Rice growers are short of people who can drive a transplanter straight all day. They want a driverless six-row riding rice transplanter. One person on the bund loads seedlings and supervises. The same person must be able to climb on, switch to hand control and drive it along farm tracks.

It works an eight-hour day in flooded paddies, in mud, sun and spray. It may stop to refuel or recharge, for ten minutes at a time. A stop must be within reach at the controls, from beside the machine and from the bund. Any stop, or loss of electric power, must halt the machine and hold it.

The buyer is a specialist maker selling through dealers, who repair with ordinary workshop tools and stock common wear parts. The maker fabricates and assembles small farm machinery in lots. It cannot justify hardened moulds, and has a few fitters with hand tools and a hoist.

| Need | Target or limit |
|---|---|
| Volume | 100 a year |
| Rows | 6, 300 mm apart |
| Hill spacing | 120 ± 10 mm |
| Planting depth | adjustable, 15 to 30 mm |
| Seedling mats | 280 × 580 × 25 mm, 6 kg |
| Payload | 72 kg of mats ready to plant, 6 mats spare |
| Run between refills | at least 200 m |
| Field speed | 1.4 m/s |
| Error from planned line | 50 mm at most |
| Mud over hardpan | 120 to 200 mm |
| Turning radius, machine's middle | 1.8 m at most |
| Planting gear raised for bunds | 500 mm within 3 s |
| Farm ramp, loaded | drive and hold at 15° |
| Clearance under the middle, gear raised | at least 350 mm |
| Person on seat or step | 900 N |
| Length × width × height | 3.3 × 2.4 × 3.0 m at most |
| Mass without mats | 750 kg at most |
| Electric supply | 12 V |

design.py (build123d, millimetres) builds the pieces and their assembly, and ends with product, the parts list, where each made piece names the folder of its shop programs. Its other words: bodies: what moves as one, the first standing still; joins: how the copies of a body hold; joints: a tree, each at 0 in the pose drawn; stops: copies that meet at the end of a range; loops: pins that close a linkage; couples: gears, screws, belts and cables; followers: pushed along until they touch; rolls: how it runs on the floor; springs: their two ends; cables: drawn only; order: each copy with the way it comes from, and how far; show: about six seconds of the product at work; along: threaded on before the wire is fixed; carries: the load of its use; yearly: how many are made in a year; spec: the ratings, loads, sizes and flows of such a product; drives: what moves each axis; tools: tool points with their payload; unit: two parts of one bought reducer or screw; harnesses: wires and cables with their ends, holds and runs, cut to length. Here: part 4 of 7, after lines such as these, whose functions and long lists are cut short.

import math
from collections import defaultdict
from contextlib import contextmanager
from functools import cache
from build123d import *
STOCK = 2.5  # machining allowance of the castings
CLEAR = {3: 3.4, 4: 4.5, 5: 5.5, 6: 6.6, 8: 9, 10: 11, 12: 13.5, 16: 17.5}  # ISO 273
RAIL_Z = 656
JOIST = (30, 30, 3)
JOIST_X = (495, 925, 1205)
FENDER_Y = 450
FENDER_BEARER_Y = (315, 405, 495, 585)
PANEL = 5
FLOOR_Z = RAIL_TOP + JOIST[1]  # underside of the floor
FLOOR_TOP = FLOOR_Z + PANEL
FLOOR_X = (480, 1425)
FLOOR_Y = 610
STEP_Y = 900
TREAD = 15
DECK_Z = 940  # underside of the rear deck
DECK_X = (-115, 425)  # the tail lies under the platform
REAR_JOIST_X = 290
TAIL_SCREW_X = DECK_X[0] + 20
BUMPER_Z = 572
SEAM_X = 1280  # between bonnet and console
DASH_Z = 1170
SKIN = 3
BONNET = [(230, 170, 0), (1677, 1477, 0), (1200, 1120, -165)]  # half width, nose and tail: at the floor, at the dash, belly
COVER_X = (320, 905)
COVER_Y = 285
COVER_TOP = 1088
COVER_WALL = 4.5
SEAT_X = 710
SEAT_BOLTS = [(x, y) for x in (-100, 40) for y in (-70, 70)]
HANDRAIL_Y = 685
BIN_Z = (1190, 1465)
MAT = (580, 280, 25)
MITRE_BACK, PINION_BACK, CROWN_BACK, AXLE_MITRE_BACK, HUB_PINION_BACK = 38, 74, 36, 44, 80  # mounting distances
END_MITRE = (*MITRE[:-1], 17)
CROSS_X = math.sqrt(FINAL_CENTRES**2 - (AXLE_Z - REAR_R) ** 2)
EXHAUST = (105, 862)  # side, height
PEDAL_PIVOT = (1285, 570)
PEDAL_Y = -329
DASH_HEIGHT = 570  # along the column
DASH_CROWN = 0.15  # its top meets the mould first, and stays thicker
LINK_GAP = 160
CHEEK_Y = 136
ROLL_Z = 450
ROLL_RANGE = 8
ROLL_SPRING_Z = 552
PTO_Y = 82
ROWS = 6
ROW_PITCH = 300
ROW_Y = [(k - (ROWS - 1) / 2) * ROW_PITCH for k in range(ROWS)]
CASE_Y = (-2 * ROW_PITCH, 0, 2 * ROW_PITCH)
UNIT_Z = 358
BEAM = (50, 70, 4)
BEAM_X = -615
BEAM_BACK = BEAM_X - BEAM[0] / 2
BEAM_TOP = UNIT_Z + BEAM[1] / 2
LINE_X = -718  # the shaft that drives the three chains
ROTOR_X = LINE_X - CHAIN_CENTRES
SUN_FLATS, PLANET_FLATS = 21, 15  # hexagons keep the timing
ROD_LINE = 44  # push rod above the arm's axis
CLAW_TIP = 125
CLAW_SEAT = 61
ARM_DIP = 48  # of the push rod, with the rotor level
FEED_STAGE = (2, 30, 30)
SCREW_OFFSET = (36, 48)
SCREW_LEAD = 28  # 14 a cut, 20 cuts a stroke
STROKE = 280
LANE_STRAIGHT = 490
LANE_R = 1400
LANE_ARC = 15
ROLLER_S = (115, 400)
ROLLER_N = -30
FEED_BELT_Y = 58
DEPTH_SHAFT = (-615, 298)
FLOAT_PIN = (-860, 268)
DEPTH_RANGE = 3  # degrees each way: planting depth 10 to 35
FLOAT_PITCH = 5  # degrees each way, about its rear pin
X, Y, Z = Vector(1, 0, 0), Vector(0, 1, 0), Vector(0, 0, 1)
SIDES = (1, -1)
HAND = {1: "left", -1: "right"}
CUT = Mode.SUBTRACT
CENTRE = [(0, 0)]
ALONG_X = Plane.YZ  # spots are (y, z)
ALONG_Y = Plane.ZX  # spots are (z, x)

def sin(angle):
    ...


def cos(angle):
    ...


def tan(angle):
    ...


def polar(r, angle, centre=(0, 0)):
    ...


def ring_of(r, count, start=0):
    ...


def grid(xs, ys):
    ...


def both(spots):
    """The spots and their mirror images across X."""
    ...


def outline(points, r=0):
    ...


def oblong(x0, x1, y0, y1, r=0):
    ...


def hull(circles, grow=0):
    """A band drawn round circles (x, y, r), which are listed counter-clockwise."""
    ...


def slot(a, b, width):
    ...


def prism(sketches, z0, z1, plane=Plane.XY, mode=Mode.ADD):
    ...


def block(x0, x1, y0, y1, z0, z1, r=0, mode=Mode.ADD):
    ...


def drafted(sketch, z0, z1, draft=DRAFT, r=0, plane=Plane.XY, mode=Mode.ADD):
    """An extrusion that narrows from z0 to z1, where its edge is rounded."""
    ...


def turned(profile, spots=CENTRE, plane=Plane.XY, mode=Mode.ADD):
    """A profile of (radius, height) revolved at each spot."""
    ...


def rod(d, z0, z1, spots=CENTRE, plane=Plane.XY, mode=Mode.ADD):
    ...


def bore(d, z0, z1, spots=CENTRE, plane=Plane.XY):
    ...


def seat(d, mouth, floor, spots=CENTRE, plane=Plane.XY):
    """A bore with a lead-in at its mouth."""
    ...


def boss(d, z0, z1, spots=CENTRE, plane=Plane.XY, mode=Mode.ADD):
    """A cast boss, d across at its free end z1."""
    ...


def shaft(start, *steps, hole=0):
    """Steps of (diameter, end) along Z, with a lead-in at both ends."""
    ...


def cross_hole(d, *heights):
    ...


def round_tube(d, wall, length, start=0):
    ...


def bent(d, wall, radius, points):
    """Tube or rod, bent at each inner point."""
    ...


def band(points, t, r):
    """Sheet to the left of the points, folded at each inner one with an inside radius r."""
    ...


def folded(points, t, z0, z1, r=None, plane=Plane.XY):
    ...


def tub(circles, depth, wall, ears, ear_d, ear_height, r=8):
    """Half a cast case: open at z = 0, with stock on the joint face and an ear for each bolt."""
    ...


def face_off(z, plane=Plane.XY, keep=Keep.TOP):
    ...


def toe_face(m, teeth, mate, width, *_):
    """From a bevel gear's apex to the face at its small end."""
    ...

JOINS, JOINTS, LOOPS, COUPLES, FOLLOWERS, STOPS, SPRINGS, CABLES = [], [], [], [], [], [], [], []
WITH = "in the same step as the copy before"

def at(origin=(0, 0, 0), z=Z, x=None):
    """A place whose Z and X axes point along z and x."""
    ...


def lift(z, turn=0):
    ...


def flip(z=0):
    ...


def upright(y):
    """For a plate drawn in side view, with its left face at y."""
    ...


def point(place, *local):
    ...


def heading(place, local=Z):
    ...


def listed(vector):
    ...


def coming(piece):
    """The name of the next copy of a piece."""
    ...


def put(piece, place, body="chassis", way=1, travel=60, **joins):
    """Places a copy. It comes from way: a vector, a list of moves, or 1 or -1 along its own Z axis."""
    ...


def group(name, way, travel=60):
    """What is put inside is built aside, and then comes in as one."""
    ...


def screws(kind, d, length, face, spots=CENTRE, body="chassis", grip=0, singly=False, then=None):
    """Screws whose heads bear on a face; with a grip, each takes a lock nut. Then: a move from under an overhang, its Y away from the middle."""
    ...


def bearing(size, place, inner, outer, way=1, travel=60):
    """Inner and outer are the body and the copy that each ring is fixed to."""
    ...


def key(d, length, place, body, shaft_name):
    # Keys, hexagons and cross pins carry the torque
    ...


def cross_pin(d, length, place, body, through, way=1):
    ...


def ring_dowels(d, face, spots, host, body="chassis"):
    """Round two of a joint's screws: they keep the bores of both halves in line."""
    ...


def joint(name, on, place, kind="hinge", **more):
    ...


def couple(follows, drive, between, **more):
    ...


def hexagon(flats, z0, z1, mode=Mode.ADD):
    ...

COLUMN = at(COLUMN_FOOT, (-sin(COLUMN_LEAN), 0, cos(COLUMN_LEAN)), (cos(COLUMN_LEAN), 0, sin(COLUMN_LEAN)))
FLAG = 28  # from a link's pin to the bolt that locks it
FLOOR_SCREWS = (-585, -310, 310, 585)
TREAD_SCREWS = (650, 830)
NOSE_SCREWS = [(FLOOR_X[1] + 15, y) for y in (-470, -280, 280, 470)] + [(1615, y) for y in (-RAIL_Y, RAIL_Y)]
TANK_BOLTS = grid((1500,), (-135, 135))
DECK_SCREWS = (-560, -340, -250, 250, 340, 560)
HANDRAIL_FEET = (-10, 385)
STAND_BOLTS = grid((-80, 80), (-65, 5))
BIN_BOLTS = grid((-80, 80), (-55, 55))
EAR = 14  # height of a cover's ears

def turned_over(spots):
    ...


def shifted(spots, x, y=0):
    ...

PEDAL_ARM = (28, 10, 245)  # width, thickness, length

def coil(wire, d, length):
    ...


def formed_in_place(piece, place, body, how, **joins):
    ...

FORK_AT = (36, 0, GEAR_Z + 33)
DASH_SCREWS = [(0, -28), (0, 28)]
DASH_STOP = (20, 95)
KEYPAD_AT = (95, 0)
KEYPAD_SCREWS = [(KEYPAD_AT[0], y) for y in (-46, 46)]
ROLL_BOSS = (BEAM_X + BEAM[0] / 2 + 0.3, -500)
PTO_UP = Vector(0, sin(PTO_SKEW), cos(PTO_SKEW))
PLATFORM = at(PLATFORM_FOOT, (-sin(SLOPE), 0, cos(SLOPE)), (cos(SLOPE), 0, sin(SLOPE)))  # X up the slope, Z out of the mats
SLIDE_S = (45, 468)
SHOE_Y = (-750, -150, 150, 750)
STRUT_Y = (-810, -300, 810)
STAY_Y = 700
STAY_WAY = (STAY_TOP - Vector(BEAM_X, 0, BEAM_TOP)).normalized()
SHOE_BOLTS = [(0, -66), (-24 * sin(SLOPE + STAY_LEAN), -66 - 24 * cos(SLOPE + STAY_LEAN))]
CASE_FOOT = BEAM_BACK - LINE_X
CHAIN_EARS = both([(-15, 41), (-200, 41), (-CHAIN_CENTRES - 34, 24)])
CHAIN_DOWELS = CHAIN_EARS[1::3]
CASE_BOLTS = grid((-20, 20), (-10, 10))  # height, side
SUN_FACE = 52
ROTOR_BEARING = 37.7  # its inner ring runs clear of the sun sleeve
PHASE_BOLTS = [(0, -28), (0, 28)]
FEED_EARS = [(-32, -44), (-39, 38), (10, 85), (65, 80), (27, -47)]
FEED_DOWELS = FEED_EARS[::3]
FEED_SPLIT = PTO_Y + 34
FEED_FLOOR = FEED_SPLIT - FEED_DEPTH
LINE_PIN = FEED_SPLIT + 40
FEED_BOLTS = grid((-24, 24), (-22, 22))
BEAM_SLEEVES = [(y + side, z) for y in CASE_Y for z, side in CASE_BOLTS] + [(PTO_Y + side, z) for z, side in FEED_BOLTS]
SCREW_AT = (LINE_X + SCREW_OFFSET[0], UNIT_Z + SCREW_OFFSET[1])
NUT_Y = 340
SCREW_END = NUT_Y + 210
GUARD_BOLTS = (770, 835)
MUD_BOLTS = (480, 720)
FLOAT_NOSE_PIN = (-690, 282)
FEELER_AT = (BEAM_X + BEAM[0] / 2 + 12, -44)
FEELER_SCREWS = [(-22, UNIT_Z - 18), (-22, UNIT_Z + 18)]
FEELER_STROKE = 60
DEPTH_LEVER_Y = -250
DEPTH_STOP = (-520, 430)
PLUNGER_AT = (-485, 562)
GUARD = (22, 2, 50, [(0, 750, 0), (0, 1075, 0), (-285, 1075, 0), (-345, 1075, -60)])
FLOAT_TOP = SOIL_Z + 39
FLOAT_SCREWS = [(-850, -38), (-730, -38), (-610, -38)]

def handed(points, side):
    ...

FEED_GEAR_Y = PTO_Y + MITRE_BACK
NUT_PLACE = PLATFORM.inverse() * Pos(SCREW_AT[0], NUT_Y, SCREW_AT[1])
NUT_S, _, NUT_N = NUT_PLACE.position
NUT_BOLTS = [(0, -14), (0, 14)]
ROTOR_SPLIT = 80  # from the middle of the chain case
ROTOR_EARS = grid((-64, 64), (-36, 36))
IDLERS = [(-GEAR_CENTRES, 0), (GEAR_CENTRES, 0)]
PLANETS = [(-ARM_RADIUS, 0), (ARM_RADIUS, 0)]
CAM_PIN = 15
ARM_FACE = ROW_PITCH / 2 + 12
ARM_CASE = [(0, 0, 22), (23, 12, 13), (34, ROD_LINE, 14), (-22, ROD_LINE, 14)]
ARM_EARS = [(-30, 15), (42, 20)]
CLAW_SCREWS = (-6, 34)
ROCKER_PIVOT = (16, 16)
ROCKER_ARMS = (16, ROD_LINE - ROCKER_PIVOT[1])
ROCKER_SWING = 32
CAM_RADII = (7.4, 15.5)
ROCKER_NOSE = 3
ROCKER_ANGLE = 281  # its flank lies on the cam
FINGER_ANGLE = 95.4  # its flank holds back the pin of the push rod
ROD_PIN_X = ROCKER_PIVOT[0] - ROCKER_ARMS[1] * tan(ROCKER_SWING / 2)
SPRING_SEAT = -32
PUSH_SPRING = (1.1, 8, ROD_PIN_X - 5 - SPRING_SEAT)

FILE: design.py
def make_sun_sleeve():
    """Its spigot enters the bearing's seat, and its flange is bolted to the chain case."""
    with BuildPart() as p:
        shaft(SUN_FACE - 2, (40 - 0.03, SUN_FACE), (72, SUN_FACE + 4), (25, ROTOR_SPLIT))
        face_off(ROTOR_SPLIT - 5, keep=Keep.BOTTOM)
        hexagon(SUN_FLATS + 0.02, ROTOR_SPLIT - 6, ROTOR_SPLIT + 5)
        bore(17.5, 0, ROTOR_SPLIT + 5)
        bore(CLEAR[6], SUN_FACE, SUN_FACE + 4, PHASE_BOLTS)
    return p.part


def make_planet_shaft():
    with BuildPart() as p:
        shaft(ROTOR_SPLIT, (18 - 0.03, ARM_FACE - 20))
        face_off(ROTOR_SPLIT + 5)
        hexagon(PLANET_FLATS + 0.02, ROTOR_SPLIT - 5, ROTOR_SPLIT + 6)
        bore(10.1, 0, ARM_FACE)
        for s in SIDES:  # the set screw of a left or a right arm stands in one of them, and times the arm
            bore(6.2, 7.4, 10, [(0, ARM_FACE - 38)], ALONG_X.rotated((0, 0, s * ARM_DIP)))
    return p.part


def make_camshaft():
    with BuildPart() as p:
        shaft(ROTOR_SPLIT - 18, (10.03, ARM_FACE - 5.5))
        hexagon(7.03, ARM_FACE - 5.5, ARM_FACE - 0.5)
        cross_hole(3, ROTOR_SPLIT - CAM_PIN)
    return p.part


def make_push_cam():
    """Lets the rocker fall as the claw comes to the bottom of its path, and cocks it again on the way up."""
    low, high = CAM_RADII
    with BuildPart() as p:
        with BuildSketch():
            with BuildLine():
                ThreePointArc(polar(high, 125), polar(high, 250), polar(high, 5))
                Spline(polar(high, 5), polar(12.5, 20), polar(low, 50))
                Spline(*(polar(low + (high - low) * k / 5, 50 + 15 * k) for k in range(6)))
            make_face()
        extrude(amount=5)
        hexagon(7, 0, 5, CUT)
    return p.part


def make_rocker():
    with BuildPart() as p:
        prism(hull([(0, 0, 4), (*polar(ROCKER_ARMS[0], ROCKER_ANGLE), ROCKER_NOSE)]), 0, 5)
        prism(hull([(0, 0, 6), (*polar(ROCKER_ARMS[1] + 4, FINGER_ANGLE), 3)]), 0, 5)
        bore(5.25, 0, 5)
    return p.part


def arm_casting(side):
    with BuildPart() as p:
        boss(28, -STOCK, ARM_FACE - 112.2 + STOCK)
        drafted(oblong(-14, 58 + STOCK, 33, CLAW_SEAT + STOCK, 3), -STOCK, 22)
        tub(ARM_CASE, 23, 4, ARM_EARS, 10, 12, 6)
        boss(10, 20, 4.3, [ROCKER_PIVOT])
        if side < 0:
            mirror(about=Plane.XZ, mode=Mode.REPLACE)
    return p.part


def arm(side):
    own = lambda spots: [(x, side * y) for x, y in spots]
    line = [(side * ROD_LINE, 12)]
    with BuildPart() as p:
        add(arm_casting(side))
        face_off(0)
        face_off(ARM_FACE - 112.2, keep=Keep.BOTTOM)
        face_off(58, ALONG_X, Keep.BOTTOM)
        face_off(side * CLAW_SEAT, ALONG_Y, Keep.BOTTOM if side > 0 else Keep.TOP)
        bore(18, 18, 60)
        bore(12, 0, 5.8, own([ROCKER_PIVOT]))
        bore(5, 0, 24, own([ROCKER_PIVOT]))
        bore(4, 0, 12, own(ARM_EARS))
        bore(12, 42, 58, line, ALONG_X)
        bore(9, SPRING_SEAT, 58, line, ALONG_X)
        bore(4, side * 52, side * CLAW_SEAT, [(12, x) for x in CLAW_SCREWS], ALONG_Y)
        bore(6, -20, 0, [(0, 38)], ALONG_X)
    return p.part


def make_left_arm():
    return arm(1)


def make_right_arm():
    return arm(-1)


def make_arm_cover():
    with BuildPart() as p:
        prism(hull(ARM_CASE), 0, 3)
        rod(13, 0, 3, ARM_EARS)
        bore(CLEAR[4], 0, 3, ARM_EARS)
    return p.part


def make_push_rod():
    with BuildPart() as p:
        shaft(SPRING_SEAT + 2, (5.5, ROD_PIN_X - 5), (8, CLAW_TIP - 22), (6, CLAW_TIP - 19))
        cross_hole(4, ROD_PIN_X)
    return p.part


def make_pusher():
    top = CLAW_SEAT - ROD_LINE
    with BuildPart() as p:
        prism(outline(both([(top + 2.5, 2.2), (top - 0.3, 2.2), (top - 0.3, 7), (-3, 7), (-6.5, 3)])), 0, 3)
        bore(6.1, 0, 3)
    return p.part


def make_claw():
    with BuildPart() as p:
        prism(outline(both([(CLAW_TIP, 4.5), (CLAW_TIP - 30, 7), (-14, 7)])), 0, 2.5)
        prism(slot((75, 0), (CLAW_TIP + 5, 0), 5), 0, 2.5, mode=CUT)
        prism([slot((x - 1.5, 0), (x + 1.5, 0), CLEAR[4]) for x in CLAW_SCREWS], 0, 2.5, mode=CUT)
    return p.part


def make_push_spring():
    return coil(*PUSH_SPRING)


# ---------------------------------------------------------------- Seedling platform

LANE_END = Pos(LANE_STRAIGHT, 0, -LANE_R) * Rot(0, LANE_ARC, 0) * Pos(0, 0, LANE_R)
TOP_BAR = Pos(LANE_STRAIGHT, 0, -LANE_R) * Rot(0, LANE_ARC - 0.6, 0) * Pos(0, 0, LANE_R)
HALF_WIDTH = ROWS * ROW_PITCH / 2
EXTENSION_SCREWS = [(30, -100), (30, 100)]
BAR_ENDS = [(SLIDE_S[0], -8), (SLIDE_S[1], -8), (point(TOP_BAR, 15, 0, -8).X, point(TOP_BAR, 15, 0, -8).Z)]
RETAINER_Y = [y + s * 62.5 for y in ROW_Y for s in SIDES]
RETAINER_N = 42  # the rods lie just over the soil, between the seedlings
RETAINER_TUBE = (16, 1.5)
RETAINER_AT = [(40, 175), (424, 175)]  # the bars pass over their tips
RETAINER_FEET = [(8, RETAINER_N), (28, RETAINER_N)]
RETAINER_SCREWS = [(s + way * x, n) for (s, _), way in zip(RETAINER_AT, SIDES) for x, n in RETAINER_FEET]
OUTLETS = ([(-45, 0, y) for y in ROW_Y], 26, 33, 5, 25)  # where the claws pass the lower rail
BELT_WINDOWS = ([(sum(ROLLER_S) / 2, s * FEED_BELT_Y, 0) for s in SIDES], ROLLER_S[1] - ROLLER_S[0] + 64, 81.4, 6, 10)
FEED_PIN = (-8, 94)
HANGER_SCREWS = grid((170, 345), (109,))
T_SLOT = [(5.3, 0), (5.3, 6.7), (10.3, 6.7), (10.3, 13.1), (-10.3, 13.1), (-10.3, 6.7), (-5.3, 6.7), (-5.3, 0)]

def lane_line(past=0):
    """Across a lane: half a divider at each side, and ribs between them."""
    half = [(rib + y, n) for rib in range(26, 120, 32) for y, n in ((-7.5, 0), (-2, 3), (2, 3), (7.5, 0))] + [(138, 0), (145, 22), (ROW_PITCH / 2 - 0.2 + past, 22)]
    return [(-y, n) for y, n in half[::-1]] + half


def along_lane(section, past=0):
    """Draws a section up the straight and over the curve."""
    prism(section, 24 - past, LANE_STRAIGHT, ALONG_X)
    revolve(ALONG_X.offset(LANE_STRAIGHT) * section.face(), Axis((LANE_STRAIGHT, 0, -LANE_R), Y), LANE_ARC + 1 + past / 20)
    face_off(LANE_END.position.X + past, ALONG_X, Keep.BOTTOM)


def lane_form():
    with BuildPart() as p:
        rest = oblong(-165, 165, -90, 20) - band(lane_line(20)[::-1], SKIN, 3.5)
        along_lane(rest.faces().sort_by(Axis.Y)[0], 20)
    return p.part


def make_lane():
    with BuildPart() as p:
        along_lane(band(lane_line()[::-1], SKIN, 3.5))
        spots, length, width, r, _ = BELT_WINDOWS
        for x, y, _ in spots:
            block(x - length / 2, x + length / 2, y - width / 2, y + width / 2, -5, 6, r, CUT)
        bore(CLEAR[5], -4, 1, grid(SLIDE_S, (-11, 11)) + HANGER_SCREWS)
        bore(CLEAR[5], -4, 1, plane=Plane(TOP_BAR))
    return p.part


def bar_ends(x=0):
    for s in SIDES:
        bore(5, s * (HALF_WIDTH - 14), s * HALF_WIDTH, [(x, 8)])


def make_foot_bar():
    """The three bars and the lower rail are drawn with X up the slope and Y into the platform."""
    with BuildPart() as p:
        block(-15, 15, SKIN, 13, -HALF_WIDTH, HALF_WIDTH)
        for y in ROW_Y:
            cross_hole(CLEAR[5] if y in SHOE_Y else 5, y - 11, y + 11)
        bore(4, 3, 15, [(9, NUT_Y + s * 34) for s in SIDES], ALONG_X)
        bar_ends()
    return p.part


def make_upper_rail():
    half = [(15, SKIN), (15, 13), (5, 13), (5, 23), (10, 23), (10, 29)]
    with BuildPart() as p:
        prism(outline(half + [(-x, y) for x, y in half[::-1]]), -HALF_WIDTH, HALF_WIDTH)
        bore(5, 0, 15, [(y + s * 11, 0) for y in ROW_Y for s in SIDES], ALONG_Y)
        bar_ends()
    return p.part


def make_top_bar():
    with BuildPart() as p:
        block(-10, 40, SKIN + 0.1, 13.1, -HALF_WIDTH, HALF_WIDTH)
        bore(5, 0, 15, [(y + side, x) for y in ROW_Y for x, side in CENTRE + EXTENSION_SCREWS], ALONG_Y)
        bar_ends(15)
    return p.part


def lower_rail_blank():
    section = [(-51, -20), (-47, -20), (-47, 0), (-22, 0), (-22, 40), (-5, 40), (-5, 30), (-10, 30), (-10, 24), (10, 24), (10, 30), (5, 30), (5, 40), (13, 40), (13, 48), (-28, 48), (-28, 4), (-51, 4)]
    with BuildPart() as p:
        prism(outline(section), -HALF_WIDTH - STROKE / 2, HALF_WIDTH + STROKE / 2)
    return p.part


def make_lower_rail():
    with BuildPart() as p:
        add(lower_rail_blank())
        spots, width, depth, r, _ = OUTLETS
        prism([oblong(y - width / 2, y + width / 2, x - depth / 2, x + depth / 2, r) for x, _, y in spots], -21, 5, ALONG_Y, CUT)
        cross_hole(CLEAR[6], *STRUT_Y)
        turned([(0, 23), (7.9, 23), (0, 30.9)], [(y, 0) for y in STRUT_Y], ALONG_Y, CUT)
    return p.part


def make_lower_shoe():
    with BuildPart() as p:
        block(-17, 17, 13, 37, -70, 70)
        prism(outline([(x, 37 - y) for x, y in T_SLOT]), -70, 70, mode=CUT)
        bore(5, 13, 25, [(-11, 0), (11, 0)], ALONG_Y)
    return p.part


def make_upper_shoe():
    with BuildPart() as p:
        prism(outline([(20, 16), (20, 70), (-10, 92), (-38, 92), (-38, 60), (-20, 40), (-20, 16)], 3), 0, 15)
        prism(outline([(x, 16 + y) for x, y in T_SLOT]), 0, 15, mode=CUT)
        bore(CLEAR[6], 0, 15, turned_over(SHOE_BOLTS))
    return p.part


def make_side_board():
    arc = lambda n, angle: polar(LANE_R + n, 90 - angle, (LANE_STRAIGHT, -LANE_R))
    with BuildPart() as p:
        with BuildSketch():
            with BuildLine():
                Polyline(arc(-36, 0), (ROLLER_S[1] + 25, -46), (ROLLER_S[0] - 25, -46), (66, -19), (25, -19), (25, 40), (40, 54), (ROLLER_S[1] + 25, 54), arc(44, 0))
                ThreePointArc(arc(44, 0), arc(42, 6), arc(36, LANE_ARC - 3))
                Polyline(arc(36, LANE_ARC - 3), arc(8, LANE_ARC + 0.8), arc(-20, LANE_ARC + 0.8))
                ThreePointArc(arc(-20, LANE_ARC + 0.8), arc(-26, 8), arc(-36, 0))
            make_face()
        extrude(amount=10, dir=Z)
        bore(CLEAR[5], 0, 10, BAR_ENDS + RETAINER_SCREWS)
        bore(12.2, 0, 10, [(s, ROLLER_N) for s in ROLLER_S])
    return p.part


def make_lane_extension():
    with BuildPart() as p:
        block(18, 250, -147, 147, 0, 6, 16)
        prism([oblong(x0, x1, y - 9, y + 9) for x0, x1 in ((44, 136), (146, 236)) for y in range(-126, 127, 28)], 0, 6, mode=CUT)
        bore(CLEAR[5], 0, 6, EXTENSION_SCREWS)
    return p.part


def make_roller_shaft():
    with BuildPart() as p:
        rod(12, -HALF_WIDTH - 22, HALF_WIDTH + 22)
        cross_hole(4, *ROW_Y, NUT_Y - 14, -HALF_WIDTH - 12.4, HALF_WIDTH + 12.4)
    return p.part


def make_roller_hanger():
    """Under each lane: carries both roller shafts, and holds them apart against the belts."""
    with BuildPart() as p:
        block(ROLLER_S[0] - 20, ROLLER_S[1] + 20, ROLLER_N - 15, -SKIN, 0, 10, 4)
        prism([slot((s, ROLLER_N), (s, 10), 12.3) for s in ROLLER_S], 0, 10, mode=CUT)
        bore(5, -SKIN - 15, 0, [(5, s) for s, _ in HANGER_SCREWS], ALONG_Y)
    return p.part


def make_feed_roller():
    with BuildPart() as p:
        round_tube(50, 18.9, 200, -100)
        cross_hole(4, 0)
    return p.part


def make_feed_belt():
    ends = [(s, 0) for s in ROLLER_S]
    with BuildPart() as p:
        prism(slot(*ends, 60), -40, 40)
        prism(slot(*ends, 50), -40, 40, mode=CUT)  # stretched by 1%
        prism([oblong(y - 2, y + 2, s - 2, s + 2) for s in range(ROLLER_S[0] + 20, ROLLER_S[1], 48) for y in (-22, 22)], -33, -29, ALONG_Y)
    return p.part


def make_feed_lever():
    """A cam lifts it twice at each end of the stroke, which feeds the mats by 11."""
    with BuildPart() as p:
        rod(32, -6, 6)
        prism(hull([(0, 0, 14), (*FEED_PIN, 6)]), -3, 3)
        rod(8, -43, 43, [FEED_PIN])
        bore(22.1, -6, 6)
    return p.part


def make_feed_ratchet():
    with BuildPart() as p:
        shaft(-22, (26, -6.1), (22, 6.1), (26, 9), hole=12.05)
        cross_hole(4, -14)
    return p.part


def make_retainer_bar():
    with BuildPart() as p:
        round_tube(*RETAINER_TUBE, 2 * HALF_WIDTH, -HALF_WIDTH)
        bore(RETAINER[0] + 0.1, -9, 9, [(y, 0) for y in RETAINER_Y], ALONG_Y)
    return p.part


def make_retainer_bracket():
    top = (0, RETAINER_AT[0][1])
    with BuildPart() as p:
        prism(hull([*((*foot, 9) for foot in RETAINER_FEET), (*top, 13)]), -2, 2)
        bore(5, -2, 2, RETAINER_FEET)
        bore(RETAINER_TUBE[0] + 0.2, -2, 2, [top])
    return p.part


RETAINER_LEGS = [s for s, _ in RETAINER_AT]
RETAINER_TOP = RETAINER_AT[0][1] + 9
RETAINER = (4, 0, 12, [(RETAINER_LEGS[0], 0, RETAINER_TOP), (RETAINER_LEGS[0], 0, RETAINER_N), (RETAINER_LEGS[1] - 54, 0, RETAINER_N), (RETAINER_LEGS[1], 0, RETAINER_N + 54), (RETAINER_LEGS[1], 0, RETAINER_TOP)])


def make_retaining_rod():
    with BuildPart() as p:
        bent(*RETAINER)
    return p.part


def make_seedling_mat():
    length, width, soil = MAT
    tufts = []
    for k, (x, y) in enumerate(grid(range(14, length, 23), range(-125, 126, 25))):
        foot = Wire.make_polygon([(x + u, y + v, soil) for u, v in ring_of(10.5, 3, 47 * k)])
        tufts.append(Solid.make_loft([foot, Vertex(*polar(8, 137 * k, (x, y)), 118 + 7 * (k * k % 7))], ruled=True))
    with BuildPart() as p:
        block(0, length, 2 - width / 2, width / 2 - 2, 0, soil)
        add(tufts)
    return p.part


def planting_arm(name, rotor, axis, s, journal, cam_turn):
    """Axis: on the arm's own axis in the middle plane of the chain case, Z outward."""
    ahead = Vector(cos(ARM_DIP), 0, -sin(ARM_DIP))
    up = ahead.cross(Y)
    case = at(point(axis, 0, 0, ARM_FACE), Y * -s, ahead)
    plate = lambda depth, t: at(point(axis, 0, 0, ARM_FACE - depth) + Y * (t / 2), -Y, ahead)
    line = at(point(case, 0, s * ROD_LINE, 12), ahead, up)
    top = at(point(case, 0, s * CLAW_SEAT, 12), up, ahead)
    pivot = plate(3, 5) * Pos(ROCKER_PIVOT)
    pusher, rocker = f"{name} pusher", f"{name} rocker"
    with group(name, Y * s, 60):
        housing = put(f"{HAND[s].title()} arm", case, name)
        put("Dowel 5x22", case * Pos(ROCKER_PIVOT[0], s * ROCKER_PIVOT[1], 1), name, -1, press=housing)
        spring = put("Push spring", line * lift(SPRING_SEAT), name, travel=100)
        put("Rod guide", line * lift(44), name, press=housing)
        with group(pusher, ahead, 80):
            stem = put("Push rod", line, pusher)
            put("Pusher", line * lift(CLAW_TIP - 22), pusher, weld=stem)
        pin = put("Dowel 4x14", case * Pos(ROD_PIN_X, s * ROD_LINE, 1), pusher, -1, press=stem)
        put("Claw", top, name)
        screws("Cap screw", 4, 10, top * lift(2.5), [(x, 0) for x in CLAW_SCREWS], name)
    screws("Set screw", 6, 8, case * at((-15.4, 0, 38), -X), body=name)
    cam = put("Push cam", at(plate(3, 5).position, -Y) * lift(0, cam_turn), rotor, Y * s, 20, press=journal)
    lever = put("Rocker", pivot, rocker, Y * s, 20)
    put("Arm cover", plate(-1.5, 3), name, Y * s, 20)
    screws("Cap screw", 4, 10, case * flip(-3), [(x, -s * y) for x, y in ARM_EARS], name)
    joint(rocker, name, pivot * lift(2.5), range=[-ROCKER_SWING - 3, 1])
    joint(pusher, name, line * lift(50), "slide", range=[-0.5, 18])
    FOLLOWERS.extend([{"joint": rocker, "between": [lever, cam], "toward": -1}, {"joint": pusher, "between": [pin, lever], "toward": 1}])
    SPRINGS.append({"copy": spring, "from": [name, listed(point(line, 0, 0, SPRING_SEAT))], "to": [pusher, listed(point(line, 0, 0, ROD_PIN_X - 5))]})


def planting_rotor(row, body, middle, s, axle):
    out = at(middle, Y * s, -X)  # the gears' high sides point back
    gears = out * lift(ROTOR_SPLIT - 5)
    sleeve = put("Sun sleeve", out, "unit", travel=70)
    screws("Bolt", 6, 16, out * lift(SUN_FACE + 4), PHASE_BOLTS, "unit")
    with group(f"rotor back {row}", Y * s, 70):
        back = put("Rotor back", out * flip(ROTOR_SPLIT), body)
        put("Seal 25x32x6", out * flip(ROTOR_SPLIT - 12), body, press=back)
        journals = [put("Camshaft", out * Pos(spot), body, press=back) for spot in PLANETS]
        for idler_at, planet_at, journal in zip(IDLERS, PLANETS, journals):
            cross_pin(3, 30, out * Pos(*planet_at, ROTOR_SPLIT - CAM_PIN), body, [journal, back])
            put("Dowel 10x36", out * Pos(*idler_at, ROTOR_SPLIT - 18), body, press=back)
    sun = put("Sun gear", gears, "unit", press=sleeve)
    for letter, idler_at, planet_at in zip("ab", IDLERS, PLANETS):
        name, idling, axis = f"arm {row}{letter}", f"idler {row}{letter}", out * Pos(planet_at)
        idler = put("Idler gear", gears * Pos(idler_at), idling)
        with group(f"planet {row}{letter}", Y * s, 90):
            hollow = put("Planet shaft", axis, name)
            planet = put("Planet gear", gears * Pos(planet_at), name, -1, press=hollow)
        joint(idling, body, gears * Pos(*idler_at, 5))
        joint(name, body, axis * lift(ROTOR_SPLIT + 16))
        FOLLOWERS.extend([{"joint": idling, "between": [idler, sun], "pushed": True}, {"joint": name, "between": [planet, idler], "pushed": True}])
    with group(f"rotor front {row}", Y * s, 90):
        front = put("Rotor front", out * lift(ROTOR_SPLIT), body, press=axle)
        for spot in PLANETS:
            put("Bush 18x22x20", out * Pos(*spot, ROTOR_SPLIT + 6), body, press=front)
            put("Seal 18x26x5", out * Pos(*spot, ROTOR_SPLIT + 27), body, press=front)
    screws("Button screw", 5, 22, out * lift(ROTOR_SPLIT + 9), ROTOR_EARS, body)
    for letter, spot, journal, turn in zip("ab", PLANETS, journals, (0, 180)):
        planting_arm(f"arm {row}{letter}", body, out * Pos(spot), s, journal, turn)


def chain_drive(number, y):
    body, line, rear = f"rotors {number}", at((LINE_X, y, UNIT_Z), Y), at((ROTOR_X, y, UNIT_Z), Y)
    with group(f"chain case {number}", -X, 60):
        first = put("Chain case", line * flip(), "unit")
        second = coming("Chain case")
        with group(f"line sprocket {number}", Y, 50):
            driver = put("Line sprocket", line, "line shaft")
            for z, way, half in ((-27, -1, first), (15, 1, second)):
                bearing("6004", line * lift(z), ("line shaft", driver), ("unit", half), way)
        with group(f"rotor shaft {number}", Y, 130):
            axle = put("Rotor shaft", rear, body)
            driven = put("Rotor sprocket", rear, body, travel=140, press=axle)
            cross_pin(6, 30, rear * lift(9), body, axle)
        belt = formed_in_place("Planting chain", rear, "unit", "wound")  # closed by its joining link
        ring_dowels(6, line, CHAIN_DOWELS, first, "unit")
        put("Chain case", line, "unit", travel=130)
        for s, half in ((-1, first), (1, second)):
            screws("Cap screw", 6, 30, at((LINE_X, y + s * EAR, UNIT_Z), Y * s), CHAIN_EARS[:3], "unit")
            bearing("6203", at(rear.position, Y * s) * lift(ROTOR_BEARING), (body, axle), ("unit", half), travel=80)
            planting_rotor(2 * number - (s < 0), body, rear.position, s, axle)
            cross_pin(6, 30, rear * lift(s * 102), body, axle)
    screws("Bolt", 8, 65, at((BEAM_X + BEAM[0] / 2, y, UNIT_Z), X, Z), CASE_BOLTS, "unit")
    joint(body, "unit", rear)
    couple(body, "line shaft", [driven, driver], belt=belt)


def feed_gearbox():
    line, screw = at((LINE_X, 0, UNIT_Z), Y), at((SCREW_AT[0], 0, SCREW_AT[1]), Y)
    inlet = at((LINE_X, PTO_Y, UNIT_Z), X, PTO_UP)
    spin = screw * lift(0, 180 + 7 * 180 / FEED_STAGE[1] - 2 * math.degrees(math.atan2(SCREW_OFFSET[1], SCREW_OFFSET[0])))
    with group("feed gearbox", -X, 100):
        case, lid = put("Feed case", line * flip(FEED_SPLIT), "unit"), coming("Feed lid")
        put("Bush 16x22x12", screw * lift(FEED_FLOOR - 12), "unit", travel=90, press=case)
        bearing("6004", line * lift(FEED_FLOOR - 12), ("line shaft", "Line gear-1"), ("unit", case), travel=90)
        driver = put("End mitre", inlet, "feed input", Y, 70, press="Feed input shaft-1")
        with group("feed input", X, 70):
            axle = put("Feed input shaft", inlet, "feed input")
            for x, spacer, behind in ((CASE_FOOT - 12, "Feed spacer", MITRE_BACK + 14), (MITRE_BACK + 2, "Washer 20.2x28x2", MITRE_BACK)):
                bearing("6004", inlet * lift(x), ("feed input", axle), ("unit", case), -1, 70)
                put(spacer, inlet * lift(behind), "feed input", -1)
        put("Circlip 16", inlet * flip(toe_face(*END_MITRE) - 0.05), "feed input", [-X * 10, Y * 60], snap=axle)
        with group("line gear", Y, 90):
            sleeve = put("Line gear", line, "line shaft")
            driven = put("Mitre gear", line * lift(PTO_Y), "line shaft", -1, 90, press=sleeve)
            bearing("6004", line * lift(FEED_SPLIT + 20), ("line shaft", sleeve), ("unit", lid))
        with group("traverse screw", Y, 90):
            worm = put("Traverse screw", spin, "traverse screw")
            key(20, 14, spin * lift(FEED_GEAR_Y + 8), "traverse screw", worm)
            wheel = put("Screw gear", spin * lift(FEED_GEAR_Y), "traverse screw", -1, 100, press=worm)
            put("Circlip 20", spin * lift(FEED_GEAR_Y - 1.3), "traverse screw", -1, 100, snap=worm)
            bearing("6004", spin * lift(FEED_SPLIT + 20), ("traverse screw", worm), ("unit", lid), travel=420)
        ring_dowels(6, line * lift(FEED_SPLIT), turned_over(FEED_DOWELS), case, "unit")
        put("Feed lid", line * lift(FEED_SPLIT), "unit", travel=440)
        screws("Cap screw", 6, 30, line * lift(FEED_SPLIT + EAR), turned_over(FEED_EARS), "unit")
        for s in (-1, 1):
            place = spin * lift(NUT_Y + s * (STROKE / 2 + 26))
            put("Feed cam", place, "traverse screw", travel=380, press=worm)
            cross_pin(4, 32, place, "traverse screw", worm)
            if s < 0:
                nut = put("Traverse nut", PLATFORM * Pos(NUT_PLACE.position), "traverse", Y, 230)
    screws("Bolt", 8, 65, at((BEAM_X + BEAM[0] / 2, PTO_Y, UNIT_Z), X, Z), FEED_BOLTS, "unit")
    put("Bush 16x22x12", screw * lift(SCREW_END - 12), "unit", travel=30, press="Screw bracket-1")
    joint("feed input", "unit", inlet * lift(60))
    joint("line shaft", "unit", line)
    joint("traverse screw", "unit", screw * lift(FEED_SPLIT + 26))
    couple("line shaft", "feed input", [driven, driver], ratio=-1)
    couple("traverse screw", "line shaft", [wheel, sleeve], ratio=-1)
    couple("traverse", "traverse screw", [nut, worm], ratio=SCREW_LEAD / 360, unit=True)  # the nut turns back at each end while the screw runs on


def unit_frame():
    beam = put("Cross beam", at((BEAM_X, 0, UNIT_Z), Y, Z), "unit")
    for y, z in BEAM_SLEEVES:
        put("Beam sleeve", at((BEAM_BACK, y, UNIT_Z + z), X), "unit", weld=beam)
    post = put("Roll post", Pos(BEAM_X, 0), "unit", weld=beam)
    put("Roll pin", at((0, 0, ROLL_Z), X), "unit", weld=post)
    for s in SIDES:
        screws("Bolt", 12, 10, at((BEAM_X, s * 25, ROLL_SPRING_Z), Y * s), body="unit")  # their heads centre the roll springs
    put("Screw bracket", upright(SCREW_END), "unit", -X, weld=beam)
    gate = put("Depth gate", upright(DEPTH_LEVER_Y - 6), "unit", X, weld=beam)
    for s in SIDES:
        put("Platform stay", at((BEAM_X, s * STAY_Y, BEAM_TOP), STAY_WAY, Y.cross(STAY_WAY)), "unit", weld=beam)
    for y in STRUT_Y:
        put("Rail strut", PLATFORM * Pos(SLIDE_S[0], y) * flip(-48), "unit", -1, weld=beam)
    for y in CASE_Y:
        put("Float hanger", upright(y + (6.2 if y > 0 else -0.2)), "unit", -Z, weld=beam)
    arms = [put("Depth arm", upright(y + (-0.2 if y > 0 else 6.2)), "depth lever", -Z) for y in CASE_Y]
    lever = put("Depth lever", upright(DEPTH_LEVER_Y), "depth lever", X, 100)
    axis = at((DEPTH_SHAFT[0], 0, DEPTH_SHAFT[1]), Y)
    put("Depth shaft", axis, "depth lever", travel=1300, weld=[*arms, lever])
    stop = put("Dowel 6x16", upright(DEPTH_LEVER_Y) * Pos(DEPTH_STOP), "depth lever", -1, press=lever)
    plunger = at((PLUNGER_AT[0], DEPTH_LEVER_Y, PLUNGER_AT[1]), Y)
    guide = put("Plunger body", plunger, "depth lever")
    pin = put("Plunger pin", plunger, "depth plunger", WITH)
    joint("depth lever", "unit", axis, range=[-DEPTH_RANGE, DEPTH_RANGE], holds_by=[gate, pin], after={"depth plunger": 6})
    joint("depth plunger", "depth lever", plunger * lift(5), "slide", range=[0, 6], holds_by=[guide, pin])
    STOPS.extend({"joint": "depth lever", "at": s * DEPTH_RANGE, "between": [stop, gate]} for s in SIDES)


def rivet_nuts(face, spots, moulding, body="chassis"):
    for spot in spots:
        put("Rivet nut", face * Pos(spot), body, travel=22, crimp=moulding)


def fit_floats():
    for number, y in enumerate(CASE_Y, 1):
        body = f"float {number}"
        with group(body, -Z, 100):
            rivet_nuts(Pos(0, y, FLOAT_TOP), FLOAT_SCREWS, put("Side float" if y else "Centre float", Pos(0, y), body), body)
            put("Float bracket", Pos(0, y), body)
            screws("Button screw", 6, 20, Pos(0, y, FLOAT_TOP + 6), FLOAT_SCREWS, body)
        rear, front = (at((x, y - 6.5, z), Y) for x, z in (FLOAT_PIN, FLOAT_NOSE_PIN))
        for place in (rear, front):
            put("Washer 8.2x14x6", place * lift(6.7 if y > 0 else 0.3), body, -X, 20)
            pin = put("Shoulder screw 13", place, body, travel=24)
        joint(body, "depth lever", rear * lift(6.5), range=[-FLOAT_PITCH, FLOAT_PITCH], holds_by="load")  # level as it lies on the mud; lifted, it falls to the end of its slot
        STOPS.extend({"joint": body, "at": s * FLOAT_PITCH, "between": [pin, f"Depth arm-{number}"]} for s in SIDES)
    feeler = Pos(FEELER_AT)
    put("Float sensor", feeler, "unit", X)
    plunger = put("Sensor plunger", feeler, "float feeler", WITH)
    screws("Button screw", 5, 12, feeler * at((-8, 0, 0), X), FEELER_SCREWS, "unit")
    joint("float feeler", "unit", feeler * lift(DEPTH_SHAFT[1]), "slide", range=[-FEELER_STROKE / 2, FEELER_STROKE / 2])
    FOLLOWERS.append({"joint": "float feeler", "between": [plunger, "Float bracket-2"], "toward": -1})


def seedling_platform():
    across = lambda s, n=0, y=0: PLATFORM * at((s, y, n), Y)
    outward, link = heading(PLATFORM), PLATFORM * at((SLIDE_S[0] + 15, NUT_Y, 0), X)
    put("Lower rail", across(SLIDE_S[0]), "unit", outward, 30)
    screws("Countersunk screw", 6, 35, PLATFORM * Pos(SLIDE_S[0], 0, -24.18), [(0, y) for y in STRUT_Y], "unit")
    for y in SHOE_Y:
        put("Lower shoe", across(SLIDE_S[0], 0, y), "traverse", travel=1100 - y)
    with group("platform", outward, 150):
        put("Foot bar", across(SLIDE_S[0]), "traverse")
        for y in ROW_Y:
            put("Lane", PLATFORM * Pos(0, y), "traverse")
        put("Upper rail", across(SLIDE_S[1]), "traverse", -outward)
        put("Top bar", PLATFORM * TOP_BAR * at(z=Y), "traverse", -outward)
        for y in ROW_Y:
            put("Lane extension", PLATFORM * TOP_BAR * Pos(0, y, -SKIN - 0.1), "traverse")
        screws("Button screw", 5, 12, PLATFORM, [(x, y + s * 11) for x, y in grid(SLIDE_S, ROW_Y) for s in SIDES if x == SLIDE_S[1] or y not in SHOE_Y], "traverse")
        screws("Button screw", 5, 12, PLATFORM * TOP_BAR, [(0, y) for y in ROW_Y], "traverse")
        screws("Button screw", 5, 16, PLATFORM * TOP_BAR * lift(2.9), [(x, y + side) for y in ROW_Y for x, side in EXTENSION_SCREWS], "traverse")
        put("Traverse link", link, "traverse", -outward, 20)
        screws("Cap screw", 4, 10, link * lift(4), [(-34, -9), (34, -9)], "traverse")
        for s in SIDES:
            put("Upper shoe", across(SLIDE_S[1], 0, s * (STAY_Y + 22.5) - 7.5), "unit", Y * s, 230)
        for body, s in zip(("mat feed", "idle rollers"), ROLLER_S):
            with group(body, -outward, 60):
                axle = put("Roller shaft", across(s, ROLLER_N), body)
                for y in ROW_Y:
                    if body == "mat feed" and y == ROW_Y[4]:
                        put("Feed ratchet", across(s, ROLLER_N, NUT_Y), body, travel=700)
                        lever = put("Feed lever", across(s, ROLLER_N, NUT_Y), "feed lever", WITH)
                        cross_pin(4, 24, across(s, ROLLER_N, NUT_Y - 14), body, axle)
                    put("Feed roller", across(s, ROLLER_N, y), body, travel=1050 - y)
                    cross_pin(4, 32, across(s, ROLLER_N, y), body, axle)
            joint(body, "traverse", across(s, ROLLER_N))
        belts = [formed_in_place("Feed belt", across(0, ROLLER_N, y + s * FEED_BELT_Y), "traverse", "wound") for y in ROW_Y for s in SIDES]  # endless, slid on from the shafts' ends
        for y in ROW_Y:
            put("Roller hanger", PLATFORM * upright(y + HANGER_SCREWS[0][1] + 5), "traverse", -outward)
        screws("Button screw", 5, 16, PLATFORM, [(x, y + side) for y in ROW_Y for x, side in HANGER_SCREWS], "traverse")
        with group("mat retainer", outward, 60):
            bars = [put("Retainer bar", across(*RETAINER_AT[0]), "traverse")]
            rods = [put("Retaining rod", PLATFORM * Pos(0, y), "traverse", -outward, weld=bars) for y in RETAINER_Y]
            bars.append(put("Retainer bar", across(*RETAINER_AT[1]), "traverse", outward, weld=rods))
            for ((x, _), way, bar), s in grid(zip(RETAINER_AT, SIDES, bars), SIDES):
                put("Retainer bracket", PLATFORM * at((x, s * (HALF_WIDTH - 2), 0), Y * -way, X * way), "traverse", Y * s, weld=bar)
        for s in SIDES:
            put("Side board", PLATFORM * upright(s * (HALF_WIDTH + 5) + 5), "traverse", Y * s)
            for length, spots in ((22, BAR_ENDS), (16, RETAINER_SCREWS)):
                screws("Button screw", 5, length, PLATFORM * at((0, s * (HALF_WIDTH + 10), 0), Y * s), [(x, -s * n) for x, n in spots], "traverse")
            for number, (body, x) in enumerate(zip(("mat feed", "idle rollers"), ROLLER_S), 1):
                cross_pin(4, 24, across(x, ROLLER_N, s * (HALF_WIDTH + 12.4)), body, f"Roller shaft-{number}")
    screws("Button screw", 5, 22, PLATFORM, [(SLIDE_S[0], y + s * 11) for y in SHOE_Y for s in SIDES], "traverse")
    screws("Button screw", 6, 12, link * flip(), shifted(NUT_BOLTS, 0, -NUT_N), "traverse")
    for s in SIDES:
        screws("Cap screw", 6, 60, PLATFORM * at((SLIDE_S[1], s * (STAY_Y + 30), 0), Y * s), [(x, -s * n) for x, n in SHOE_BOLTS], "unit", 45)
    joint("traverse", "unit", across(SLIDE_S[0], -27), "slide", range=[-STROKE / 2, STROKE / 2])
    joint("feed lever", "traverse", across(ROLLER_S[0], ROLLER_N, NUT_Y), range=[-13, 0])
    FOLLOWERS.append({"joint": "feed lever", "between": [lever, "Feed cam-1", "Feed cam-2"], "toward": 1})  # its one-way clutch turns "mat feed" on the lift alone
    couple("idle rollers", "mat feed", [f"Feed roller-{ROWS + 1}", "Feed roller-1"], belt=belts[0])


def planting_unit(yoke):
    roll = at((0, 0, ROLL_Z), X, Z)
    with group("planting unit", -X, 150):
        unit_frame()
        feed_gearbox()
        for number, y in enumerate(CASE_Y, 1):
            chain_drive(number, y)
        seedling_platform()
        line = at((LINE_X, 0, UNIT_Z), Y)
        axle = put("Line shaft", line, "line shaft", -1, 1300)
        cross_pin(4, 24, line * lift(LINE_PIN), "line shaft", [axle, "Line gear-1"])
        for s in SIDES:
            rest, (*_, knee, tip) = Pos(BEAM_X, 0, BEAM_TOP + 11), handed(GUARD[3], s)
            guard = put(f"{HAND[s].title()} guard", rest, "unit", Y * s, 150)
            put("Guard plug", rest * at(tip, Vector(tip) - Vector(knee), Y), "unit", travel=15, press=guard)
            screws("Bolt", 6, 100, Pos(BEAM_X, 0) * flip(BEAM_TOP - BEAM[1]), [(0, -s * y) for y in GUARD_BOLTS], "unit", BEAM[1] + 22)
            front = Vector(BEAM_X + BEAM[0] / 2, s * sum(MUD_BOLTS) / 2, UNIT_Z)
            put("Mud guard", at(front, Y, Z), "unit", X)
            screws("Cap screw", 6, 60, at((front.X + 2, 0, UNIT_Z), X), [(s * y, 0) for y in MUD_BOLTS], "unit", BEAM[0] + 2)
        fit_floats()
    put("Washer 17x50x5", roll * lift(ROLL_BOSS[1] + 0.3), "unit", [X * 120, Z * 350])
    put("Nut M16", roll * lift(ROLL_BOSS[1] + 5.3), "unit", [X * 120, Z * 350])
    cross_pin(6, 30, yoke * lift(45), "feed input", "Feed input shaft-1")
    for number, s in enumerate(SIDES, 1):
        line = at((BEAM_X, 0, ROLL_SPRING_Z), Y * s)
        spring = put("Roll spring", line * lift(25), "hitch", X, 30)
        SPRINGS.append({"copy": spring, "from": ["unit", listed(point(line, 0, 0, 25))], "to": ["hitch", listed(point(line, 0, 0, CHEEK_Y))]})
        STOPS.append({"joint": "unit", "at": s * ROLL_RANGE, "between": ["Cross beam-1", f"Hitch cheek-{number}"]})
    joint("unit", "hitch", roll * lift(ROLL_BOSS[1] - 45), range=[-ROLL_RANGE, ROLL_RANGE], after={"lift": 0})


# ---------------------------------------------------------------- Deck, covers and seat

FIXING_Z = FLOOR_TOP + 20
FIXINGS = {1: (3 / 16, 13 / 16), -1: (5 / 16, 11 / 16)}
LEVER_NOTCH = 16
LAMP_Z = (848, 955)
LAMP_SCREWS = [(915, 6.5 / 16), (915, 9.5 / 16)]
LEVER_SCREWS = [(-6, -90), (50, -90)]
HANDRAIL_TOP = 1535
HANDRAIL = (25, 2, 55, [(HANDRAIL_FEET[0], 0, DECK_Z + 8), (HANDRAIL_FEET[0], 0, HANDRAIL_TOP), (510, 0, HANDRAIL_TOP), (510, 0, 1160), (HANDRAIL_FEET[1], 0, 1030), (HANDRAIL_FEET[1], 0, DECK_Z + 8)])
BACK_RAIL = (25, 2, 50, [(HANDRAIL_FEET[0], y, z) for z, y in both([(1468, HANDRAIL_Y - 12.5), (1468, 530), (1625, 430)])])
MARKER = (10, 0, 15, [(1738, 0, BUMPER_Z), (1775, 0, BUMPER_Z), (1762, 0, 760), (1762, 0, 1330)])
SIDE_MARKER = (8, 0, 16, [(0, 0, 0), (130, 0, 30), (130, 0, -260)])


def bonnet_row(z):
    """Half width, nose and tail at a height; the skin stands upright at its fixings."""
    t = (z - FIXING_Z) / (DASH_Z - FIXING_Z)
    return [low + (high - low + belly) * t**2 - belly * t**3 for low, high, belly in BONNET]


def skin_place(z, u, way):
    """On the bonnet (way 1) or the console (-1), with Z outward; u runs from the left seam to the right."""

    def spot(z, u):
        half, nose, tail = bonnet_row(z)
        depth, fullness = (nose - SEAM_X, 2.4) if way > 0 else (SEAM_X - tail, 3)
        size = (abs(cos(180 * u)) ** fullness + abs(sin(180 * u)) ** fullness) ** (-1 / fullness)
        rise = size * sin(180 * u)
        return Vector(SEAM_X + way * depth * rise, (half - depth * tan(3) * rise) * size * cos(180 * u), z)

    along = spot(z, u + 0.001) - spot(z, u - 0.001)
    return at(spot(z, u), (spot(z + 0.5, u) - spot(z - 0.5, u)).cross(along) * way, along * -way)


def skin_edge(z, way, out, u0=0, u1=1):
    """A level curve that stands out from the skin by so much."""
    spots = [u0 + (u1 - u0) * k / 16 for k in range(17)]
    points = [point(skin_place(z - out * heading(skin_place(z, u, way)).Z, u, way), 0, 0, out) for u in spots]
    return Edge.make_spline([Vector(p.X, p.Y, z) for p in points], parameters=list(range(17)))


def hood(ways, z0, z1, wall=0):
    """The solid under the bonnet, the console or both."""
    sections = []
    for z in range(round(z0) - 15, z1 + 75, 70 // len(ways)):
        edges = [skin_edge(z, way, -wall) for way in ways]
        ends = [edges[0] @ 1, edges[0] @ 0]
        if len(ways) == 1:
            edges += Wire.make_polygon([ends[0], *(end + Vector(-ways[0] * (20 + wall), math.copysign(1.2, end.Y)) for end in ends), ends[1]], close=False).edges()
        else:
            edges = [Edge.make_spline([Vector(SEAM_X, ends[1].Y, ends[1].Z), *(edge @ (i / 24) for i in range(1, 24)), Vector(SEAM_X, ends[0].Y, ends[0].Z)], parameters=list(range(25))) for edge in edges]
        sections.append(Wire(edges))
    return Solid.make_loft(sections)


def hood_shell(way):
    with BuildPart() as p:
        add(hood([way], FLOOR_TOP, DASH_Z))
        face_off(FLOOR_TOP + 0.5)
        face_off(DASH_Z - 0.5, keep=Keep.BOTTOM)
        face_off(SEAM_X + 0.5 * way, ALONG_X, Keep.TOP if way > 0 else Keep.BOTTOM)
        add(hood([way], FLOOR_TOP, DASH_Z, SKIN), mode=CUT)
        for z, u in [(FIXING_Z, u) for u in FIXINGS[way]] + LAMP_SCREWS * (way > 0):
            bore(CLEAR[5], -6, 3, plane=Plane(skin_place(z, u, way)))
        bore(LEVER_NOTCH, 190, 230, [FORK_AT[::-2]], Plane(COLUMN * ALONG_Y.location))
        if way > 0:
            bore(40, -8, 3, plane=Plane(skin_place(*LAMP_SOCKET, way)))
    return p.part


def make_bonnet():
    return hood_shell(1)


def make_console():
    return hood_shell(-1)


def dash_body(wall=0):
    with BuildPart() as p:
        add(hood(SIDES, DASH_Z, 1270, wall))
        face_off(DASH_HEIGHT + (-wall or DASH_CROWN), Plane(COLUMN), Keep.BOTTOM)
        fillet(p.faces().filter_by(Plane(COLUMN))[0].edges(), 6 if wall else 10)
    return p.part


def make_dash():
    with BuildPart() as p:
        add(dash_body())
        face_off(DASH_Z)
        face_off(BONNET[1][1] - 2, ALONG_X, Keep.BOTTOM)
        add(dash_body(SKIN), mode=CUT)
        bore(24, DASH_HEIGHT - 4, DASH_HEIGHT + 1, plane=Plane(COLUMN))
        bore(CLEAR[5], DASH_HEIGHT - 4, DASH_HEIGHT + 1, DASH_SCREWS + LEVER_SCREWS + KEYPAD_SCREWS, Plane(COLUMN))
        bore(22.4, DASH_HEIGHT - 4, DASH_HEIGHT + 1, [DASH_STOP, KEYPAD_AT], Plane(COLUMN))
        bore(18, DASH_HEIGHT - 4, DASH_HEIGHT + 1, [LEVER_SOCKET], Plane(COLUMN))
    return p.part


def make_headlamp():
    sections = []
    for k, (half, bulge) in enumerate(((0.12, 4), (0.19, 9), (0.23, 11), (0.26, 10), (0.29, 4))):
        z = LAMP_Z[0] + (LAMP_Z[1] - LAMP_Z[0]) * k / 4
        back, lens = skin_edge(z, 1, -6, 0.5 - half, 0.5 + half), skin_edge(z, 1, bulge, 0.51 - half, 0.49 + half)
        sections.append(Wire([back, Edge.make_line(back @ 1, lens @ 1), lens, Edge.make_line(lens @ 0, back @ 0)]))
    with BuildPart() as p:
        add(Solid.make_loft(sections))
        add(hood([1], FLOOR_TOP, DASH_Z, -0.1), mode=CUT)
        for z, u in LAMP_SCREWS:
            bore(5, -1, 9.3, plane=Plane(skin_place(z, u, 1)))
        sockets("Headlamp")
    return p.part


def make_cover_bracket():
    with BuildPart() as p:
        folded([(FLOOR_TOP - FIXING_Z, -36), (FLOOR_TOP - FIXING_Z, -SKIN - 0.15), (9, -SKIN - 0.15)][::-1], 3, -8, 8, plane=ALONG_X)
        bore(5, -8, 0)
        cross_hole(5, -26)
    return p.part


def bracket_spots(way):
    return [(v.X, v.Y) for v in (point(skin_place(FIXING_Z, u, way), 0, 0, -26) for u in FIXINGS[way])]


FLOOR_FIXINGS = grid(JOIST_X, FLOOR_SCREWS) + grid((FLOOR_X[1] - 15,), FLOOR_SCREWS[1:3])


def make_floor():
    with BuildPart() as p:
        prism(outline(both([(FLOOR_X[1] - 1, 560), (FLOOR_X[1] - 100, FLOOR_Y), (FLOOR_X[0], FLOOR_Y)])), 0, PANEL)
        block(400, COVER_X[1] - 15, 15 - COVER_Y, COVER_Y - 15, 0, PANEL, 60, CUT)
        block(1245, 1388, -175, 175, 0, PANEL, 20, CUT)
        prism(slot(*((x, PEDAL_Y - PEDAL_ARM[1] / 2) for x in (PEDAL_PIVOT[0] - 74, PEDAL_PIVOT[0] + 54)), 18), 0, PANEL, mode=CUT)
        bore(CLEAR[6], 0, PANEL, FLOOR_FIXINGS)
        bore(CLEAR[5], 0, PANEL, bracket_spots(-1))
    return p.part


def nose_body(wall=0):
    with BuildPart() as p:
        with BuildSketch(mode=Mode.PRIVATE) as plan:
            add(outline(both([(1735, 200), (1605, 535), (1440, 595), (1280, 595)]), 100))
            if wall:
                offset(amount=-wall / cos(16))
        drafted(plan.sketch, BUMPER_Z + 10, FLOOR_TOP - wall, 16, 26 - wall)
    return p.part


def make_nose_deck():
    with BuildPart() as p:
        add(nose_body())
        add(nose_body(PANEL), mode=CUT)
        face_off(BUMPER_Z + 20)
        face_off(FLOOR_X[1], ALONG_X)
        bore(CLEAR[6], FLOOR_Z, FLOOR_TOP, NOSE_SCREWS + TANK_BOLTS)
        bore(CLEAR[5], FLOOR_Z, FLOOR_TOP, bracket_spots(1))
    return p.part


def make_thumb_screw():
    with BuildPart() as p:
        shaft(-10, (5, 0), (10, 7.5), (20, 11.5))
    return p.part


def make_deck_spacer():
    with BuildPart() as p:
        round_tube(16, 4, JOIST[1])
    return p.part


def make_step_tread():
    with BuildPart() as p:
        block(FLOOR_X[0], 1250, FLOOR_Y + 2, STEP_Y - 2, -TREAD / 2, TREAD / 2, 12)
        prism([oblong(x, x + 26, y, y + 58) for x in range(520, 1190, 48) if abs(x + 13 - JOIST_X[1]) > 24 for y in range(624, 880, 68)], -TREAD, TREAD, mode=CUT)
        bore(CLEAR[6] + 1, -TREAD, TREAD, grid(JOIST_X, TREAD_SCREWS))
    return p.part


def make_floor_mat():
    with BuildPart() as p:
        block(530, 1400, -85, 85, 0, 3, 25)
        prism([oblong(x, x + 10, -65, 65) for x in range(570, 1370, 60)], 0, 3, mode=CUT)
    return p.part


def make_foot_mat():
    with BuildPart() as p:
        block(945, 1190, -290, 290, 0, 3, 25)
        prism([slot((x, s * y), (x + 35, s * (y + 55)), 6) for x, y in grid(range(975, 1130, 50), (25, 115, 205)) for s in SIDES], 0, 3, mode=CUT)  # tread
    return p.part


def make_nose_mat():
    with BuildPart() as p:
        prism(outline([(1460, 300), (1625, 300), (1560, 470), (1460, 490)], 15), -1.5, 1.5)
        prism([slot((1480, 322 + 26 * k), (1595 - 10 * k, 322 + 26 * k), 8) for k in range(6)], -1.5, 1.5, mode=CUT)  # tread
    return p.part

def make_rear_fender():
    with BuildPart() as p:
        folded([(DECK_X[0], DECK_Z), (DECK_X[1], DECK_Z), (FLOOR_X[0] - 6, FLOOR_TOP)], PANEL, -160, 160, 20)
        bore(CLEAR[6], DECK_Z, DECK_Z + PANEL, grid((-110, 110), (CROSS_X, REAR_JOIST_X)) + [(y - FENDER_Y, TAIL_SCREW_X) for y in FENDER_BEARER_Y], ALONG_Y)
        riser = Plane((FLOOR_X[0] - 6, FLOOR_TOP, 0), x_dir=Z, z_dir=(DECK_Z - FLOOR_TOP, FLOOR_X[0] - 6 - DECK_X[1], 0))
        prism([slot((y, -60), (y, -175), 14) for y in (-90, -30, 30, 90)], -1, PANEL + 1, riser, CUT)  # vents
    return p.part


def make_rear_deck():
    with BuildPart() as p:
        block(-40, 318, -288, 288, 0, PANEL, 10)
        bore(CLEAR[6], 0, PANEL, grid((CROSS_X, REAR_JOIST_X), DECK_SCREWS[2:4]))
    return p.part


def basin(x0, x1, y0, y1, z0, z1, corner, edge, draft, wall=0):
    """A formed shape that stands on z0; with a wall, the room inside it."""
    side = wall / cos(draft)
    with BuildPart() as p:
        drafted(oblong(x0 + side, x1 - side, y0 + side, y1 - side, corner - side), z0, z1 - wall, draft, edge - wall)
    return p.part


def formed(sizes, wall):
    add(basin(*sizes))
    add(basin(*sizes, wall), mode=CUT)


ENGINE_COVER = (*COVER_X, -COVER_Y, COVER_Y, FLOOR_TOP + 0.5, COVER_TOP, 90, 45, 4)
BIN = (-205, 205, -160, 160, 0, BIN_Z[1] - BIN_Z[0], 60, 18, 6)
BIN_LID = (-214, 214, -169, 169, -14, 22, 66, 16, 20)
BIN_STAND = (-135, 135, -108, 108, 0, BIN_Z[0] - DECK_Z - 3)


def make_engine_cover():
    with BuildPart() as p:
        formed(ENGINE_COVER, COVER_WALL)
        bore(CLEAR[8], COVER_TOP - COVER_WALL, COVER_TOP, shifted(SEAT_BOLTS, SEAT_X))
        bore(50, COVER_X[0], COVER_X[0] + 40, shifted(ring_of(18, 6), *EXHAUST), ALONG_X)  # 20 of air round the tail pipe
        bore(32, COVER_X[0], COVER_X[0] + 40, grid(range(-160, 161, 40), (750, 790, 976, 1016)), ALONG_X)  # hot air leaves behind the seat
    return p.part


PIPE_X = 230
PIPE_BOLT = (REAR_JOIST_X, RAIL_Z + LINK_GAP + FLAG)
TAIL_PIPE = (38, 2, 76, [(COVER_X[0] + 45, *EXHAUST), (PIPE_X, *EXHAUST), (PIPE_X, 340, EXHAUST[1]), (PIPE_X, 340, 700)])


def make_tail_pipe():
    """Stands clear round the silencer's outlet: the engine can shake, and the jet draws cooling air along."""
    with BuildPart() as p:
        bent(*TAIL_PIPE)
    return p.part


def make_pipe_tab():
    with BuildPart() as p:
        prism(outline([(PIPE_X + 6, EXHAUST[1] - 26), (PIPE_BOLT[0] + 14, PIPE_BOLT[1] - 14), (PIPE_BOLT[0] + 14, PIPE_BOLT[1] + 14), (PIPE_X + 6, EXHAUST[1] + 26)], 3), 0, 4)
        bore(TAIL_PIPE[0] + 0.1, 0, 4, [(PIPE_X, EXHAUST[1])])
        bore(CLEAR[6], 0, 4, [PIPE_BOLT])
    return p.part


def make_seat():
    def level(z, x0, x1, half, r):
        return Plane.XY.offset(z) * oblong(x0, x1, -half, half, r).face()

    with BuildPart() as p:
        loft([level(14, -190, 205, 205, 70), level(45, -208, 232, 228, 85), level(85, -212, 215, 222, 90)])
        with BuildPart() as back:
            loft([level(60, -205, -20, 215, 60), level(130, -220, -85, 226, 55), level(230, -238, -135, 218, 45), level(325, -252, -185, 185, 30)])
            fillet(back.edges().group_by(Axis.Z)[-1], 18)
        loft([level(66, -115, 300, 140, 80), level(120, -150, 300, 178, 90), level(340, -205, 300, 200, 90)], mode=CUT)
        prism([slot((-70, y), (190, 1.3 * y), 8) for y in (-45, 45)] + [slot((-85, -45), (-85, 45), 8)], 62, 70, mode=CUT)  # seams
        block(-140, 90, -120, 120, 0, 16, 20)
        bore(CLEAR[8], 0, 10, SEAT_BOLTS)
        bore(20, 8, 120, SEAT_BOLTS)
    return p.part


def make_fuel_tank():
    with BuildPart() as p:
        prism(outline([(1452, FLOOR_TOP), (1600, FLOOR_TOP), (1590, 860), (1530, 1010), (1410, 1010)], 12), -110, 110, Plane.XZ)
        prism(slot(*TANK_BOLTS, 26), FLOOR_TOP, FLOOR_TOP + 14)
        rod(60, 1000, 1040, [(1470, 0)])
        bore(6, FLOOR_TOP, FLOOR_TOP + 12, TANK_BOLTS)
        sockets("Fuel tank")
    return p.part


def make_speed_lever_base():
    with BuildPart() as p:
        prism(slot(*LEVER_SCREWS, 24), 0, 8)
        block(2, 42, -103, -77, 0, 42, 5)
        bore(CLEAR[5], 0, 8, LEVER_SCREWS)
        bore(10.1, -103, -82, [(28, 22)], ALONG_Y)
        sockets("Speed lever base")
    return p.part


def make_speed_lever():
    with BuildPart() as p:
        bent(10, 0, 25, [(22, -82, 28), (22, -215, 28), (22, -245, 140)])
        prism(outline([(10, 120), (36, 120), (52, 185), (-6, 180)], 9), 228, 268, Plane.XZ)
    return p.part


def make_handrail():
    with BuildPart() as p:
        bent(*HANDRAIL)
    return p.part


def make_back_rail():
    with BuildPart() as p:
        bent(*BACK_RAIL)
    return p.part


def make_sighting_rod():
    with BuildPart() as p:
        bent(*MARKER)
    return p.part


def make_row_pointer():
    with BuildPart() as p:
        bent(*SIDE_MARKER)
    return p.part


def make_sighting_tip():
    with BuildPart() as p:
        shaft(0, (28, 135))
        seat(9.9, 0, 50)
    return p.part


def stand_body(wall=0):
    x0, x1, y0, y1, _, height = BIN_STAND
    with BuildPart() as p:
        for z in (wall, height - wall):
            drafted(oblong(x0 + wall, x1 - wall, y0 + wall, y1 - wall, 36 - wall), height - 30, z, 3, 14 - wall)
    return p.part


def make_bin_stand():
    with BuildPart() as p:
        add(stand_body())
        add(stand_body(5), mode=CUT)
        bore(9, 0, 8, STAND_BOLTS)
        bore(9, BIN_STAND[5] - 8, BIN_STAND[5], BIN_BOLTS)
    return p.part
